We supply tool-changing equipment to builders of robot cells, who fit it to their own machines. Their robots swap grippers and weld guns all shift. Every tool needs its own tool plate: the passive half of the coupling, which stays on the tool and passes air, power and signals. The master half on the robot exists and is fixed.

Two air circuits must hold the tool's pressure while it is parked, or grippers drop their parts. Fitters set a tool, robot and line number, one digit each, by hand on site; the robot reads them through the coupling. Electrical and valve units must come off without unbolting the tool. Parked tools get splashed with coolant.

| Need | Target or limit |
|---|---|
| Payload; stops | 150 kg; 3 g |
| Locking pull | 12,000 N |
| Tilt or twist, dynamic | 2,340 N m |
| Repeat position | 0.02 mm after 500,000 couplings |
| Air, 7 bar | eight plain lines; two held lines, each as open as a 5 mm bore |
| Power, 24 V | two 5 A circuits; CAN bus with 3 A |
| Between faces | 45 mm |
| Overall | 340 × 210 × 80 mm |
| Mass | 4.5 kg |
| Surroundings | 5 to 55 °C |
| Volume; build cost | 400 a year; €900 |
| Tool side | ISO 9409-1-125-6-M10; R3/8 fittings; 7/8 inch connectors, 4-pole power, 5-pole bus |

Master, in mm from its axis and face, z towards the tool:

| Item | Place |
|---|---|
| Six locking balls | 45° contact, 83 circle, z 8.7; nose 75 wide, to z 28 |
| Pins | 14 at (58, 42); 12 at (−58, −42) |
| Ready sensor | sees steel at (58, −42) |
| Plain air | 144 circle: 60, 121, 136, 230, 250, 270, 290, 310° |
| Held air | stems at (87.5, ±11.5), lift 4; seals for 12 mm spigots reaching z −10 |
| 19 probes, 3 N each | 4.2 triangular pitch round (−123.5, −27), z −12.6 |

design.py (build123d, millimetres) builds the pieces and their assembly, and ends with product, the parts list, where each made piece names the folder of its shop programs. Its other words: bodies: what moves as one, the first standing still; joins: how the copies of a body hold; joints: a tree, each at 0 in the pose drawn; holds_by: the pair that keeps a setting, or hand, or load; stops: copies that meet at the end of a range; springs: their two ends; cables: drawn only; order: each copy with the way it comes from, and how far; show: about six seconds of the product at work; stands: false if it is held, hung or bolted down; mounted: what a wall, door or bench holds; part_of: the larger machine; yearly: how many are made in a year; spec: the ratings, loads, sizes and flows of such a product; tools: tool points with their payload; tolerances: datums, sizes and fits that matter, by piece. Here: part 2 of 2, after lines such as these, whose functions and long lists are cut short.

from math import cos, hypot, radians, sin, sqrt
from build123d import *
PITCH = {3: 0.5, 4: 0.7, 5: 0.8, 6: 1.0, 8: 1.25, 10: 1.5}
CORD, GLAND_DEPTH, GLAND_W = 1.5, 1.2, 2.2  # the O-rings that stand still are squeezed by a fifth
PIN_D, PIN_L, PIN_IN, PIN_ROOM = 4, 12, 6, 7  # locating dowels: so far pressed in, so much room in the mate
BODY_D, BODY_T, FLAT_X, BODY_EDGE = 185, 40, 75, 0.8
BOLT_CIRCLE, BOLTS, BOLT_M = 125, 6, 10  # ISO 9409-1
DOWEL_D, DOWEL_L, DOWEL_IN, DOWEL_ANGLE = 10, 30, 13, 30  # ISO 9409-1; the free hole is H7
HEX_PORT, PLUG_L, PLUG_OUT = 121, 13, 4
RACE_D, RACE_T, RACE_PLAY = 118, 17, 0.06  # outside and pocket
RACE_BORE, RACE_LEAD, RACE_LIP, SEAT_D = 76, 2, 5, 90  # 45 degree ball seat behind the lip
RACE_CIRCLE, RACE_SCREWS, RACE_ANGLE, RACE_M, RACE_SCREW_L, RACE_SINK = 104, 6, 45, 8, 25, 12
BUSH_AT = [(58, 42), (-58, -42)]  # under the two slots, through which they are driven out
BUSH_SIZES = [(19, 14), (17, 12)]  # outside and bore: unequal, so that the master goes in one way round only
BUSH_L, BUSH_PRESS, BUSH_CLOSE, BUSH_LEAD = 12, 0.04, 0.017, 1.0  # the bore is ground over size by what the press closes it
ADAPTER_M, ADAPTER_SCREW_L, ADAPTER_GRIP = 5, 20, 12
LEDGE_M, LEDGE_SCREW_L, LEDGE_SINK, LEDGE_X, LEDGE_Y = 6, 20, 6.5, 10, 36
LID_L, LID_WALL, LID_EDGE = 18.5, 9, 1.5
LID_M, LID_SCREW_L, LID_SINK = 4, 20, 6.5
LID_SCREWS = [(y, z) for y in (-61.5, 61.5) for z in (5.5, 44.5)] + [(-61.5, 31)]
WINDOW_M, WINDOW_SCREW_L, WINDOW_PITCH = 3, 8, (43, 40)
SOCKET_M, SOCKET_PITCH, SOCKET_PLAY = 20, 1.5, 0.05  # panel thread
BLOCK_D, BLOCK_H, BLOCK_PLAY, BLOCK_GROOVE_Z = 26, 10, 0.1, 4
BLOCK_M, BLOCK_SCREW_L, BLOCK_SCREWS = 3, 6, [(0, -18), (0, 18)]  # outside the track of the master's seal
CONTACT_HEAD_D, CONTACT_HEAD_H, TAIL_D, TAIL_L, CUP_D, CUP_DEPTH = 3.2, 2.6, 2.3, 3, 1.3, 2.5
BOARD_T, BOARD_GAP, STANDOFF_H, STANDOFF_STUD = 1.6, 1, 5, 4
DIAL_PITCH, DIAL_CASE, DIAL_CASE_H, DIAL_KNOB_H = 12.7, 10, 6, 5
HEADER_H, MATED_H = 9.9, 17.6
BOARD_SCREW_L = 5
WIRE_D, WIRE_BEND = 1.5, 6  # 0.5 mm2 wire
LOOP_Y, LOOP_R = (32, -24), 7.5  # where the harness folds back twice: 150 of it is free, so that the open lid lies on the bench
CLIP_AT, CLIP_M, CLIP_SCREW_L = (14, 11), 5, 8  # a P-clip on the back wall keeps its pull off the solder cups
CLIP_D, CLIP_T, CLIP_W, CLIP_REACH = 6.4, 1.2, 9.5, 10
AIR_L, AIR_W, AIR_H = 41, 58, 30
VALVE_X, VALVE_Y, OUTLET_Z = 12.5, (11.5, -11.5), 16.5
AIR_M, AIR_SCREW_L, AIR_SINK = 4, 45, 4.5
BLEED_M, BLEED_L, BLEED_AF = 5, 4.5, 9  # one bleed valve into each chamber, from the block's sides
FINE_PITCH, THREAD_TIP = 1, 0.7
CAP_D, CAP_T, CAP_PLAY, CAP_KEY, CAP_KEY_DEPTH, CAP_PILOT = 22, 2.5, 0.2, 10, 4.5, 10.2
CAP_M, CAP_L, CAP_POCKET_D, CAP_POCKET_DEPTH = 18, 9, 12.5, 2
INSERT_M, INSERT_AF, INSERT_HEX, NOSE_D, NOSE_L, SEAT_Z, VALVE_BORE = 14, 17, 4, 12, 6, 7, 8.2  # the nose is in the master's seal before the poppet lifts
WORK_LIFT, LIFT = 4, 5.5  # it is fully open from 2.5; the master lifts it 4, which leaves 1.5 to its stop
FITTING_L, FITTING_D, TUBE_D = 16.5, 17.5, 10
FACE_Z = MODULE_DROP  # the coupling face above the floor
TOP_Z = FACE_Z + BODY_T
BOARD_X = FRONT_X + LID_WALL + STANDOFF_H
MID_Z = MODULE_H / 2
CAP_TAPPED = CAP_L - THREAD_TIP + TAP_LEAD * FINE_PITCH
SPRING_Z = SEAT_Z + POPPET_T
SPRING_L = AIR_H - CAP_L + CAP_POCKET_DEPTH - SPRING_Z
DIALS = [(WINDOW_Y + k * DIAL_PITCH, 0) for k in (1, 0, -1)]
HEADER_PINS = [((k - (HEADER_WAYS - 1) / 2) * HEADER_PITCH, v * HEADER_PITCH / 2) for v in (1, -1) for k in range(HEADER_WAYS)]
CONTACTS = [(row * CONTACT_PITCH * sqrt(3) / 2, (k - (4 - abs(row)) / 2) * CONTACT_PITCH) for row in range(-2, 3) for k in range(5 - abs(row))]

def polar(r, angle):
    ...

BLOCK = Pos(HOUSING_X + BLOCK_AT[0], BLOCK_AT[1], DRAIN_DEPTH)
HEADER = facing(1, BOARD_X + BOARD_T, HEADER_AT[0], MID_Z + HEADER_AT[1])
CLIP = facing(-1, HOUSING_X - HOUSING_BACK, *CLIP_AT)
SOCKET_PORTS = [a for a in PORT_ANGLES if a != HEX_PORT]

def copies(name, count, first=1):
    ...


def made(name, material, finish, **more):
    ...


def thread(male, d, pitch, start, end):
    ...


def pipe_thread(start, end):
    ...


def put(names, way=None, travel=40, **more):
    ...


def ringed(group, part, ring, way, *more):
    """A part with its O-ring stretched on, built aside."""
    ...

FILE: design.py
def wire(way, contact):
    """From a contact's solder cup up, in the bundle through the clip and round both folds, and out of it into the plug."""
    cup = (BLOCK * Pos(*CONTACTS[contact], BLOCK_H + TAIL_L)).position
    end = (HEADER * Pos(*HEADER_PINS[way], MATED_H)).position
    clip = (CLIP * Pos(0, CLIP_REACH, CLIP_D / 2 + CLIP_T)).position
    u, v = BUNDLE[way]
    x, low, high = clip.X + u, clip.Z + v, HEADER.position.Z - v
    turn = LOOP_R + u
    lane = x - 2 * turn
    stops = [(cup, ABOVE), ((cup.X, cup.Y + WIRE_BEND, cup.Z + WIRE_BEND), ALONG), ((x, clip.Y - CLIP_W / 2 - 2, low), ALONG),
             ((x, LOOP_Y[0], low), ALONG), ((x, LOOP_Y[0] + (high - low) / 2, (low + high) / 2), ABOVE), ((x, LOOP_Y[0], high), BACK),
             ((x, LOOP_Y[1], high), BACK), ((x - turn, LOOP_Y[1] - turn, high), OUTER), ((lane, LOOP_Y[1], high), ALONG),
             ((lane, end.Y - (lane - end.X), end.Z), ALONG), (end, OUTER)]
    return {"d": WIRE_D, "finish": WIRES[way][1] + " plastic", "through": [["plate", list(at), list(heading)] for at, heading in stops]}


LOCK_FORCE, MOMENT, AIR_BAR = 12000, 2340e3, 7  # the ratings: N, dynamic N mm in tilt and twist, bar
BALL_R = (RACE_BORE + SEAT_D) / 4  # where the master's balls bear
ALUMINIUM, BLACK = "aluminium 6061-T6", "#2e3037 anodised"
ABOVE, BELOW, OUTER, INNER, ALONG, BACK = (0, 0, 1), (0, 0, -1), (-1, 0, 0), (1, 0, 0), (0, 1, 0), (0, -1, 0)
POWER_SOCKET, BUS_SOCKET = "7/8 inch panel socket, 4 poles, 9 A, board pins", "7/8 inch panel socket, 5 poles, 9 A, board pins"
SWITCH = "rotary code switch, BCD, 10 detents, 24 V 0.4 A"
FITTING = "push-in fitting R3/8 for 10 mm tube, 10 bar"
PANEL_THREAD = [thread(True, SOCKET_M, SOCKET_PITCH, (0, 0, -1), (0, 0, 1 - LID_WALL - STANDOFF_H))]
DIAL_NAMES = ["tool number", "robot number", "line number"]
BUNDLE = [polar(r, k * 360 / count) for r, count in (((CLIP_D - WIRE_D) / 2, 10), (WIRE_D / sqrt(2), 4)) for k in range(count)]
# plug way: net, colour, contact
WIRES = [("AUX1_24V", "brown", 0), ("AUX2_24V", "red", 3), ("BUS_24V", "red", 7), ("SHIELD", "green", 8), ("CAN_H", "white", 12), ("ID_DATA", "purple", 13), ("PRESENT", "grey", 16),
         ("AUX1_0V", "blue", 2), ("AUX2_0V", "black", 6), ("GND", "black", 11), ("CAN_L", "blue", 10), ("ID_LOAD", "orange", 15), ("ID_CLK", "yellow", 14), ("PRESENT", "grey", 18)]

product = {
    "name": "Robot tool changer, tool plate with signal and air modules",
    "yearly": 400,
    "part_of": "robot tool changer",
    "stands": False,
    "mounted": ["Body-1"],  # in use it hangs by its race from the master, or rests in a stand, and the tooling is bolted to it
    "pieces": {
        **made("Body", ALUMINIUM, "#e8941a anodised"),
        **made("Locking race", "bearing steel 100Cr6", "nickel"),
        **made("Alignment bushing", "stainless steel 420", "stainless steel"),
        **made("Key bushing", "stainless steel 420", "stainless steel"),
        **made("Sensor target", "free-cutting steel 11SMnPb30", "zinc steel"),
        **made("Adapter", ALUMINIUM, BLACK),
        **made("Module housing", ALUMINIUM, BLACK),
        **made("Module lid", ALUMINIUM, BLACK),
        **made("Lid gasket", "foam", "black foam"),
        **made("Window gasket", "foam", "black foam"),
        **made("Window", "PC", "clear"),
        **made("Contact block", "acetal (POM)", "black plastic"),
        **made("Board", "FR4", "green plastic"),
        **made("Air block", ALUMINIUM, "aluminium", threads=[
            t for y in VALVE_Y for t in (thread(False, CAP_M, FINE_PITCH, (VALVE_X, y, AIR_H - CAP_T - GLAND_W), (VALVE_X, y, AIR_H - CAP_TAPPED)),
                                         thread(False, INSERT_M, FINE_PITCH, (VALVE_X, y, GLAND_W), (VALVE_X, y, SEAT_Z)))]),
        **made("Valve cap", "stainless steel 303", "stainless steel", threads=[thread(True, CAP_M, FINE_PITCH, (0, 0, -CAP_T - GLAND_W), (0, 0, -CAP_L))]),
        **made("Valve seat", "stainless steel 303", "stainless steel", threads=[thread(True, INSERT_M, FINE_PITCH, (0, 0, GLAND_W), (0, 0, SEAT_Z))]),
        **made("Valve seal", "rubber NBR", "black rubber"),
        **made("Poppet", "brass C360", "brass"),
        **made("Valve spring", "stainless steel 304", "stainless steel"),
        "Race screw": {"bought": f"ISO4762 M{RACE_M}x{RACE_SCREW_L}", "material": "steel 12.9", "finish": "blackened steel"},
        "Race washer": {"bought": "hardened plain washer for M8, 16 x 1.6, 300 HV", "material": "steel", "finish": "blackened steel", "grams": 1.8},
        "Adapter screw": {"bought": f"ISO4762 M{ADAPTER_M}x{ADAPTER_SCREW_L}", "finish": "blackened steel"},
        "Ledge screw": {"bought": f"ISO4762 M{LEDGE_M}x{LEDGE_SCREW_L}", "finish": "blackened steel"},
        "Lid screw": {"bought": f"ISO4762 M{LID_M}x{LID_SCREW_L}", "finish": "blackened steel"},
        "Air block screw": {"bought": f"ISO4762 M{AIR_M}x{AIR_SCREW_L}", "finish": "blackened steel"},
        "Window screw": {"bought": f"ISO4762 M{WINDOW_M}x{WINDOW_SCREW_L}", "finish": "stainless steel"},
        "Board screw": {"bought": f"ISO7380 M{WINDOW_M}x{BOARD_SCREW_L}"},
        "Block screw": {"bought": f"ISO7380 M{BLOCK_M}x{BLOCK_SCREW_L}", "finish": "stainless steel"},
        "Clip screw": {"bought": f"ISO7380 M{CLIP_M}x{CLIP_SCREW_L}"},
        "Harness clip": {"bought": "nylon P-clip for a 6.4 mm bundle", "material": "PA6", "finish": "white plastic", "grams": 0.7},
        "Contact": {"bought": "press-fit target contact for spring probes, 3.2 face, barbed, solder cup, gold on nickel, 5 A", "material": "brass", "finish": "gold", "grams": 0.7},
        "Tooling dowel": {"bought": f"ISO2338 {DOWEL_D}x{DOWEL_L}", "finish": "steel"},
        "Locating pin": {"bought": f"ISO2338 {PIN_D}x{PIN_L}"},
        "Block O-ring": {"bought": "ORING 23x1.5", "material": "rubber NBR"},
        "Socket O-ring": {"bought": "ORING 21.5x1.5", "material": "rubber NBR"},
        "Cap O-ring": {"bought": "ORING 16x1.5", "material": "rubber NBR"},
        "Seat O-ring": {"bought": "ORING 12x1.5", "material": "rubber NBR"},
        "Port plug": {"bought": "hexagon socket taper plug R3/8", "material": "brass", "finish": "brass", "grams": 19, "threads": pipe_thread(0, -PLUG_L)},
        "Hexagon plug": {"bought": "hexagon head taper plug R3/8", "material": "brass", "finish": "brass", "grams": 32, "threads": pipe_thread(0, -PLUG_L)},
        "Fitting body": {"bought": FITTING, "material": "brass", "finish": "nickel", "grams": 30, "threads": pipe_thread(2, -9)},
        "Bleed valve": {"bought": "push-button bleed valve M5 with seal, spring-shut, 10 bar", "material": "brass", "finish": "nickel", "grams": 4,
                        "threads": [thread(True, BLEED_M, PITCH[BLEED_M], (0, 0, 0), (0, 0, -BLEED_L))]},
        "Fitting collar": {"bought": FITTING, "material": "acetal (POM)", "finish": "#27458f plastic", "grams": 1},
        "Power socket shell": {"bought": POWER_SOCKET, "material": "brass", "finish": "nickel", "grams": 24, "threads": PANEL_THREAD},
        "Power socket insert": {"bought": POWER_SOCKET, "material": "PA6", "finish": "black plastic", "grams": 9},
        "Bus socket shell": {"bought": BUS_SOCKET, "material": "brass", "finish": "nickel", "grams": 24, "threads": PANEL_THREAD},
        "Bus socket insert": {"bought": BUS_SOCKET, "material": "PA6", "finish": "black plastic", "grams": 9},
        "Socket nut": {"bought": "panel lock nut M20x1.5", "material": "brass", "finish": "nickel", "grams": 5, "threads": [thread(False, SOCKET_M, SOCKET_PITCH, (0, 0, 0), (0, 0, 3))]},
        "Standoff": {"bought": "hexagon standoff M3 x 5, male and female", "material": "brass", "finish": "nickel", "grams": 1,
                     "threads": [thread(True, 3, PITCH[3], (0, 0, 0), (0, 0, -STANDOFF_STUD)), thread(False, 3, PITCH[3], (0, 0, STANDOFF_H), (0, 0, 0.8))]},
        "Switch case": {"bought": SWITCH, "material": "PA6", "finish": "grey plastic", "grams": 1},
        "Switch knob": {"bought": SWITCH, "material": "PA6", "finish": "white plastic", "grams": 0.2},
        "Header": {"bought": "Micro-Fit 3.0 header 43045-1412, 14 ways, 5 A", "material": "PA6", "finish": "black plastic", "grams": 2},
        "Harness plug": {"bought": "Micro-Fit 3.0 keyed plug 43025-1400, 14 ways, 5 A", "material": "PA6", "finish": "black plastic", "grams": 3},
        "Module label": {"bought": "blank self-adhesive film label 20 x 42", "material": "PET", "finish": "#d9d5c5 plastic", "grams": 0.1},
        "Block label": {"bought": "blank self-adhesive film label 18 x 26", "material": "PET", "finish": "#b5b0a6 plastic", "grams": 0.1},
    },
    "bodies": {
        "plate": [],
        **{f"poppet {k}": [f"Poppet-{k}"] for k in (1, 2)},
        **{f"{name} knob": [f"Switch knob-{k}"] for k, name in enumerate(DIAL_NAMES, 1)},
    },
    # The screws in metal are set with medium threadlocker, those through the window dry; the rim ports stay plugged until a tool is piped to them.
    "joins": [
        *[[c, "Body-1", "press"] for c in ["Alignment bushing-1", "Key bushing-1", "Sensor target-1", "Tooling dowel-1", *copies("Locating pin", 5)]],
        *[[c, "Contact block-1", "press"] for c in copies("Contact", len(CONTACTS))],
        *[[c, "Board-1", "solder"] for c in [*copies("Switch case", 3), "Header-1", "Power socket insert-1", "Bus socket insert-1"]],
        *[[f"Valve seal-{k}", f"Valve seat-{k}", "overmould"] for k in (1, 2)],
        ["Harness plug-1", "Header-1", "snap"],  # lid, sockets and board come off as one spare at this plug
        ["Module label-1", "Module housing-1", "glue"],
        ["Block label-1", "Air block-1", "glue"],
    ],
    "tolerances": {
        "Body": {"features": [{"at": [x + d / 2, y, BUSH_L / 2], "size": "H6"} for (x, y), (d, _) in zip(BUSH_AT, BUSH_SIZES)]},
        **{name: {"features": [{"at": [(d + BUSH_PRESS) / 2, 0, BUSH_L / 2], "size": "h5"}]} for name, (d, _) in zip(("Alignment bushing", "Key bushing"), BUSH_SIZES)},
    },
    "joints": [
        *[{"name": f"valve {k}", "type": "slide", "on": "plate", "moves": f"poppet {k}", "at": [FLAT_X + VALVE_X, y, FACE_Z + SPRING_Z], "axis": [0, 0, 1], "range": [0, LIFT]}
          for k, y in enumerate(VALVE_Y, 1)],
        *[{"name": name, "type": "hinge", "on": "plate", "moves": f"{name} knob", "at": [BOARD_X - DIAL_CASE_H, u, MID_Z + v], "axis": [1, 0, 0],
           "holds_by": [f"Switch case-{k}", f"Switch knob-{k}"]} for k, (name, (u, v)) in enumerate(zip(DIAL_NAMES, DIALS), 1)],
    ],
    "stops": [stop for k in (1, 2) for stop in ({"joint": f"valve {k}", "at": 0, "between": [f"Poppet-{k}", f"Valve seat-{k}"]},
                                                {"joint": f"valve {k}", "at": LIFT, "between": [f"Poppet-{k}", f"Valve cap-{k}"]})],
    "springs": [{"copy": f"Valve spring-{k}", "from": [f"poppet {k}", [FLAT_X + VALVE_X, y, FACE_Z + SPRING_Z]], "to": ["plate", [FLAT_X + VALVE_X, y, FACE_Z + SPRING_Z + SPRING_L]]}
                for k, y in enumerate(VALVE_Y, 1)],
    "tools": [{"on": "Body-1", "at": [0, 0, TOP_Z], "payload_kg": 150}],
    # Electrics. Each 24 V rail comes from the master's spring probes, through a contact, a 0.5 mm2 wire and the latched plug to the board.
    #   AUX1 and AUX2, 24 V 5 A each: straight through to the 4-pole socket, for the tool's valves and sensors.
    #   BUS, 24 V 3 A: through to the 5-pole socket with CAN_H, CAN_L and SHIELD; a 100 mA fuse, an inrush resistor and a diode feed the regulator.
    #   +5V, 20 mA, from that regulator: the three code switches and their shift registers, read over ID_LOAD, ID_CLK and ID_DATA at 10 kHz.
    #     Each of these lines has an ESD diode, a series resistor and a Schmitt buffer, and the inputs a filter; each byte carries a fixed marker, which shows a slipped bit.
    #   PRESENT: a loop that the master senses before it switches the rails on. This half has no motor, brake or stop button.
    "cables": [wire(way, contact) for way, (_, _, contact) in enumerate(WIRES)],
    "order": [
        put("Body-1"),
        put(["Alignment bushing-1", "Key bushing-1", "Sensor target-1", "Locating pin-1"], BELOW),
        put(copies("Locating pin", 2, 2), OUTER),
        put(copies("Locating pin", 2, 4), INNER),
        put("Locking race-1", BELOW),
        put(copies("Race washer", RACE_SCREWS), ABOVE),
        put([*copies("Race screw", RACE_SCREWS), "Tooling dowel-1"], ABOVE),
        *[put(f"Port plug-{k}", (*polar(1, a), 0), 25) for k, a in enumerate(SOCKET_PORTS, 1)],
        put("Hexagon plug-1", (*polar(1, HEX_PORT), 0), 25),
        put("Adapter-1", OUTER),
        put(copies("Adapter screw", 4), OUTER),
        # each contact gets its wire soldered on first, and is pressed in behind it
        ringed("contacts", "Contact block-1", "Block O-ring-1", ABOVE, put(copies("Contact", len(CONTACTS)), BELOW, 25)),
        {"group": "board", "steps": [put("Board-1"), *[put([f"Switch case-{k}", f"Switch knob-{k}"], OUTER, 20) for k in (1, 2, 3)], put("Header-1", INNER, 20)]},
        ringed("power socket", ["Power socket shell-1", "Power socket insert-1"], "Socket O-ring-1", INNER),
        ringed("bus socket", ["Bus socket shell-1", "Bus socket insert-1"], "Socket O-ring-2", INNER),
        {"group": "lid", "steps": [
            put("Module lid-1"), put("@power socket", OUTER), put("@bus socket", OUTER), put(copies("Socket nut", 2), INNER),
            put(copies("Standoff", 4), INNER), put("@board", INNER), put(copies("Board screw", 4), INNER),
            put("Lid gasket-1", INNER)]},
        # the plug goes through the block's bore ahead of its wires, and is latched while the lid lies on the bench before the housing
        {"group": "signal module", "steps": [
            put("Module housing-1"), put("@contacts", BELOW), put(copies("Block screw", 2), BELOW), put("Harness clip-1", OUTER, 60), put("Clip screw-1", OUTER, 60),
            put("Harness plug-1", OUTER), put("@lid", OUTER), put(copies("Lid screw", len(LID_SCREWS)), OUTER),
            put("Window gasket-1", OUTER), put("Window-1", OUTER), put(copies("Window screw", 4), OUTER), put("Module label-1", BACK, 10)]},
        put("@signal module", BELOW, 60),
        put(copies("Ledge screw", 2), BELOW),
        # each seat comes from the mould with its seal in it
        *[group for k in (1, 2) for group in (ringed(f"seat {k}", f"Valve seat-{k}", f"Seat O-ring-{k}", ABOVE, put(f"Valve seal-{k}", ABOVE, 10)),
                                              ringed(f"cap {k}", f"Valve cap-{k}", f"Cap O-ring-{k}", BELOW))],
        {"group": "air module", "steps": [
            put("Air block-1"),
            *[step for k in (1, 2) for step in (put(f"@seat {k}", BELOW), put(f"Poppet-{k}", ABOVE, 45), put(f"Valve spring-{k}", ABOVE), put(f"@cap {k}", ABOVE))],
            put("Bleed valve-1", ALONG, 25), put("Bleed valve-2", BACK, 25),
            put("Block label-1", BACK, 10)]},
        put("@air module", INNER),
        put(copies("Air block screw", 2), INNER, 60),
        put("Port plug-8", INNER),
        put(["Fitting body-1", "Fitting collar-1"], INNER),
    ],
    "show": [
        {"move": {"tool number": 252}, "seconds": 1},
        {"move": {"robot number": 72, "line number": 108}, "seconds": 1},
        {"move": {"valve 1": WORK_LIFT, "valve 2": WORK_LIFT}, "seconds": 1.5},
        {"move": {"valve 1": 0, "valve 2": 0}, "seconds": 1},
    ],
    "spec": {
        "grams": 3300,
        "volts": 24,
        "mates": [["Body-1", f"PCD {BOLT_CIRCLE}"], ["Body-1", f"M{BOLT_M}"], ["Body-1", "Rp3/8"], ["Air block-1", "Rp3/8"]],
        "loads": [{"on": "Locking race-1", "newtons": LOCK_FORCE, "way": list(BELOW)},
                  {"on": "Locking race-1", "newtons": round(MOMENT / (BALL_R + FLAT_X)), "way": list(BELOW), "at": [BALL_R, 0, FACE_Z + RACE_T / 2]},  # tilt, about the far flat
                  *[{"on": name, "newtons": round(MOMENT / (2 * hypot(x, y))), "way": [-y, x, 0]} for name, (x, y) in zip(("Alignment bushing-1", "Key bushing-1"), BUSH_AT)],
                  {"in": "Air block-1", "bar": AIR_BAR}, {"in": "Body-1", "bar": AIR_BAR}],
        "flows": [{"of": "air", "bar": AIR_BAR, "in": [FLAT_X + VALVE_X + 3, VALVE_Y[0], FACE_Z - INSERT_HEX], "out": [FLAT_X + AIR_L + FITTING_L / 2, VALVE_Y[0], FACE_Z + OUTLET_Z],
                   "open": {"valve 1": WORK_LIFT}, "shut": {"valve 1": 0}, "bore": 5}],  # the poppet's three flutes together are as a bore of 6.6
    },
}
